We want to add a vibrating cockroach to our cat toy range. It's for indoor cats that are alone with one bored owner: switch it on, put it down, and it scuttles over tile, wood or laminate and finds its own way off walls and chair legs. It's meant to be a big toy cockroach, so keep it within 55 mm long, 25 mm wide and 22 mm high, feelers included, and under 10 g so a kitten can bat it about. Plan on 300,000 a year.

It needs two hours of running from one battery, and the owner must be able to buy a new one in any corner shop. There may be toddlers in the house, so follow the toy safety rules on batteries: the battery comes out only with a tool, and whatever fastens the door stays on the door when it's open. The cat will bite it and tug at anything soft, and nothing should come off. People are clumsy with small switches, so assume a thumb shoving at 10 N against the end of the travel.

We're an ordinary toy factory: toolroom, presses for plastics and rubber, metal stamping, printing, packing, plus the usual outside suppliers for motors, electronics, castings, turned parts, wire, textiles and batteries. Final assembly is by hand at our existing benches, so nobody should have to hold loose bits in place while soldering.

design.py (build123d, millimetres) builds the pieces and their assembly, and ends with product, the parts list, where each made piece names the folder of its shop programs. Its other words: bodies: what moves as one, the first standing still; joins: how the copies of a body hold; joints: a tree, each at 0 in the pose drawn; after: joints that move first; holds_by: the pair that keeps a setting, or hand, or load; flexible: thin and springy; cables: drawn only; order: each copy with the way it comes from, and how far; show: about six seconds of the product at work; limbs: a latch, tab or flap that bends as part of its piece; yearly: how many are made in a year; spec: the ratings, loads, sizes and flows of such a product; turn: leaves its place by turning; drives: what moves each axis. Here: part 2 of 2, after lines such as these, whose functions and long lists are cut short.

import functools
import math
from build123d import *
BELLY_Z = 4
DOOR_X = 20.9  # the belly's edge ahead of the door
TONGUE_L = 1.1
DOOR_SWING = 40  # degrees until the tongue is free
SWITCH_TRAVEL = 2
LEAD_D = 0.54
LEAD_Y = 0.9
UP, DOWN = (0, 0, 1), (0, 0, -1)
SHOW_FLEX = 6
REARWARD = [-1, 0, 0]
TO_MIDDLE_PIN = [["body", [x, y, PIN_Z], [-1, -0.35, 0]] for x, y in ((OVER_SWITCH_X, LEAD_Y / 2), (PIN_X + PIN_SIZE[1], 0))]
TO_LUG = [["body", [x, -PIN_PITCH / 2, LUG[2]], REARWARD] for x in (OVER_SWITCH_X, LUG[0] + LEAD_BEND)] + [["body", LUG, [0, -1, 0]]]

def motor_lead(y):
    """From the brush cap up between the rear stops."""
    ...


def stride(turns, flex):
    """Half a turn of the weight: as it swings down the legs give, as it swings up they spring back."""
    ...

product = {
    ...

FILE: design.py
    # One rail: the LR44 cell, 1.5 V, 27 mA running and 37 mA stalled. No board, sensor or brake; the switch, rated 0.5 A, is the stop.
    # The alkaline cell's own resistance limits a short, so there is no fuse. A reversed cell only reverses the spin.
    # Cell can - plus contact - its arm - switch end pin - middle pin - red lead - motor - blue lead - minus contact's arm - cell cap.
    # Both leads stay ahead of the cell's bay. Their ends are soldered, and a spot of glue on the switch's base relieves them; neither is drawn
    "cables": [
        {"d": LEAD_D, "finish": "red plastic", "through": [*motor_lead(LEAD_Y), *TO_MIDDLE_PIN]},
        {"d": LEAD_D, "finish": "blue plastic", "through": [*motor_lead(-LEAD_Y), *TO_LUG]},
    ],
    "order": [
        {"put": ["Lower shell-1"]},
        {"put": ["Switch body-1", "Switch knob-1"], "from": UP, "travel": 14},
        {"put": ["Plus contact-1", "Minus contact-1"], "from": UP, "travel": 8},
        {"group": "drive", "steps": [{"put": ["Motor can-1", "Motor shaft-1", "Motor weight-1"]}, {"put": ["Motor sleeve-1"], "from": REARWARD, "travel": 10}]},
        # Each part goes in unwired, the motor with its own two leads free. Then a nest clamps the leads' ends, and flag, middle pin and lug are soldered from above, where they stand clear of the ABS
        {"put": ["@drive"], "from": UP, "travel": 10},
        {"group": "back", "steps": [{"put": ["Upper shell-1"]}, {"put": ["Cover-1"], "from": UP, "travel": 20}]},
        {"put": ["@back"], "from": UP, "travel": 16},
        {"put": ["Cell-1"], "from": DOWN, "travel": 16},
        {"put": ["Cell door-1"], "turn": {"at": [DOOR_X + TONGUE_L / 2, 0, BELLY_Z], "axis": [0, -1, 0], "angle": DOOR_SWING}, "path": [[-0.3, 0, -1], [0, 0, -10]]},
        {"put": ["Door screw-1"], "from": DOWN, "travel": 8},
    ],
    "show": [
        {"move": {"switch": SWITCH_TRAVEL}, "seconds": 0.6},
        *[stride(k / 2, SHOW_FLEX * (1 - k % 2)) for k in range(1, 18)],
        {"move": {"motor": 360 * 9, "switch": 0}, "seconds": 0.6},
    ],
    "spec": {
        "size": [45, None, 18.4],
        "grams": 7.2,
        "volts": 1.5,
        "watts": 0.04,
        "run_hours": 2,
        "loads": [{"joint": "switch", "newtons": 10}],  # a thumb against the end of the travel; it slides with 2 N
    },
}
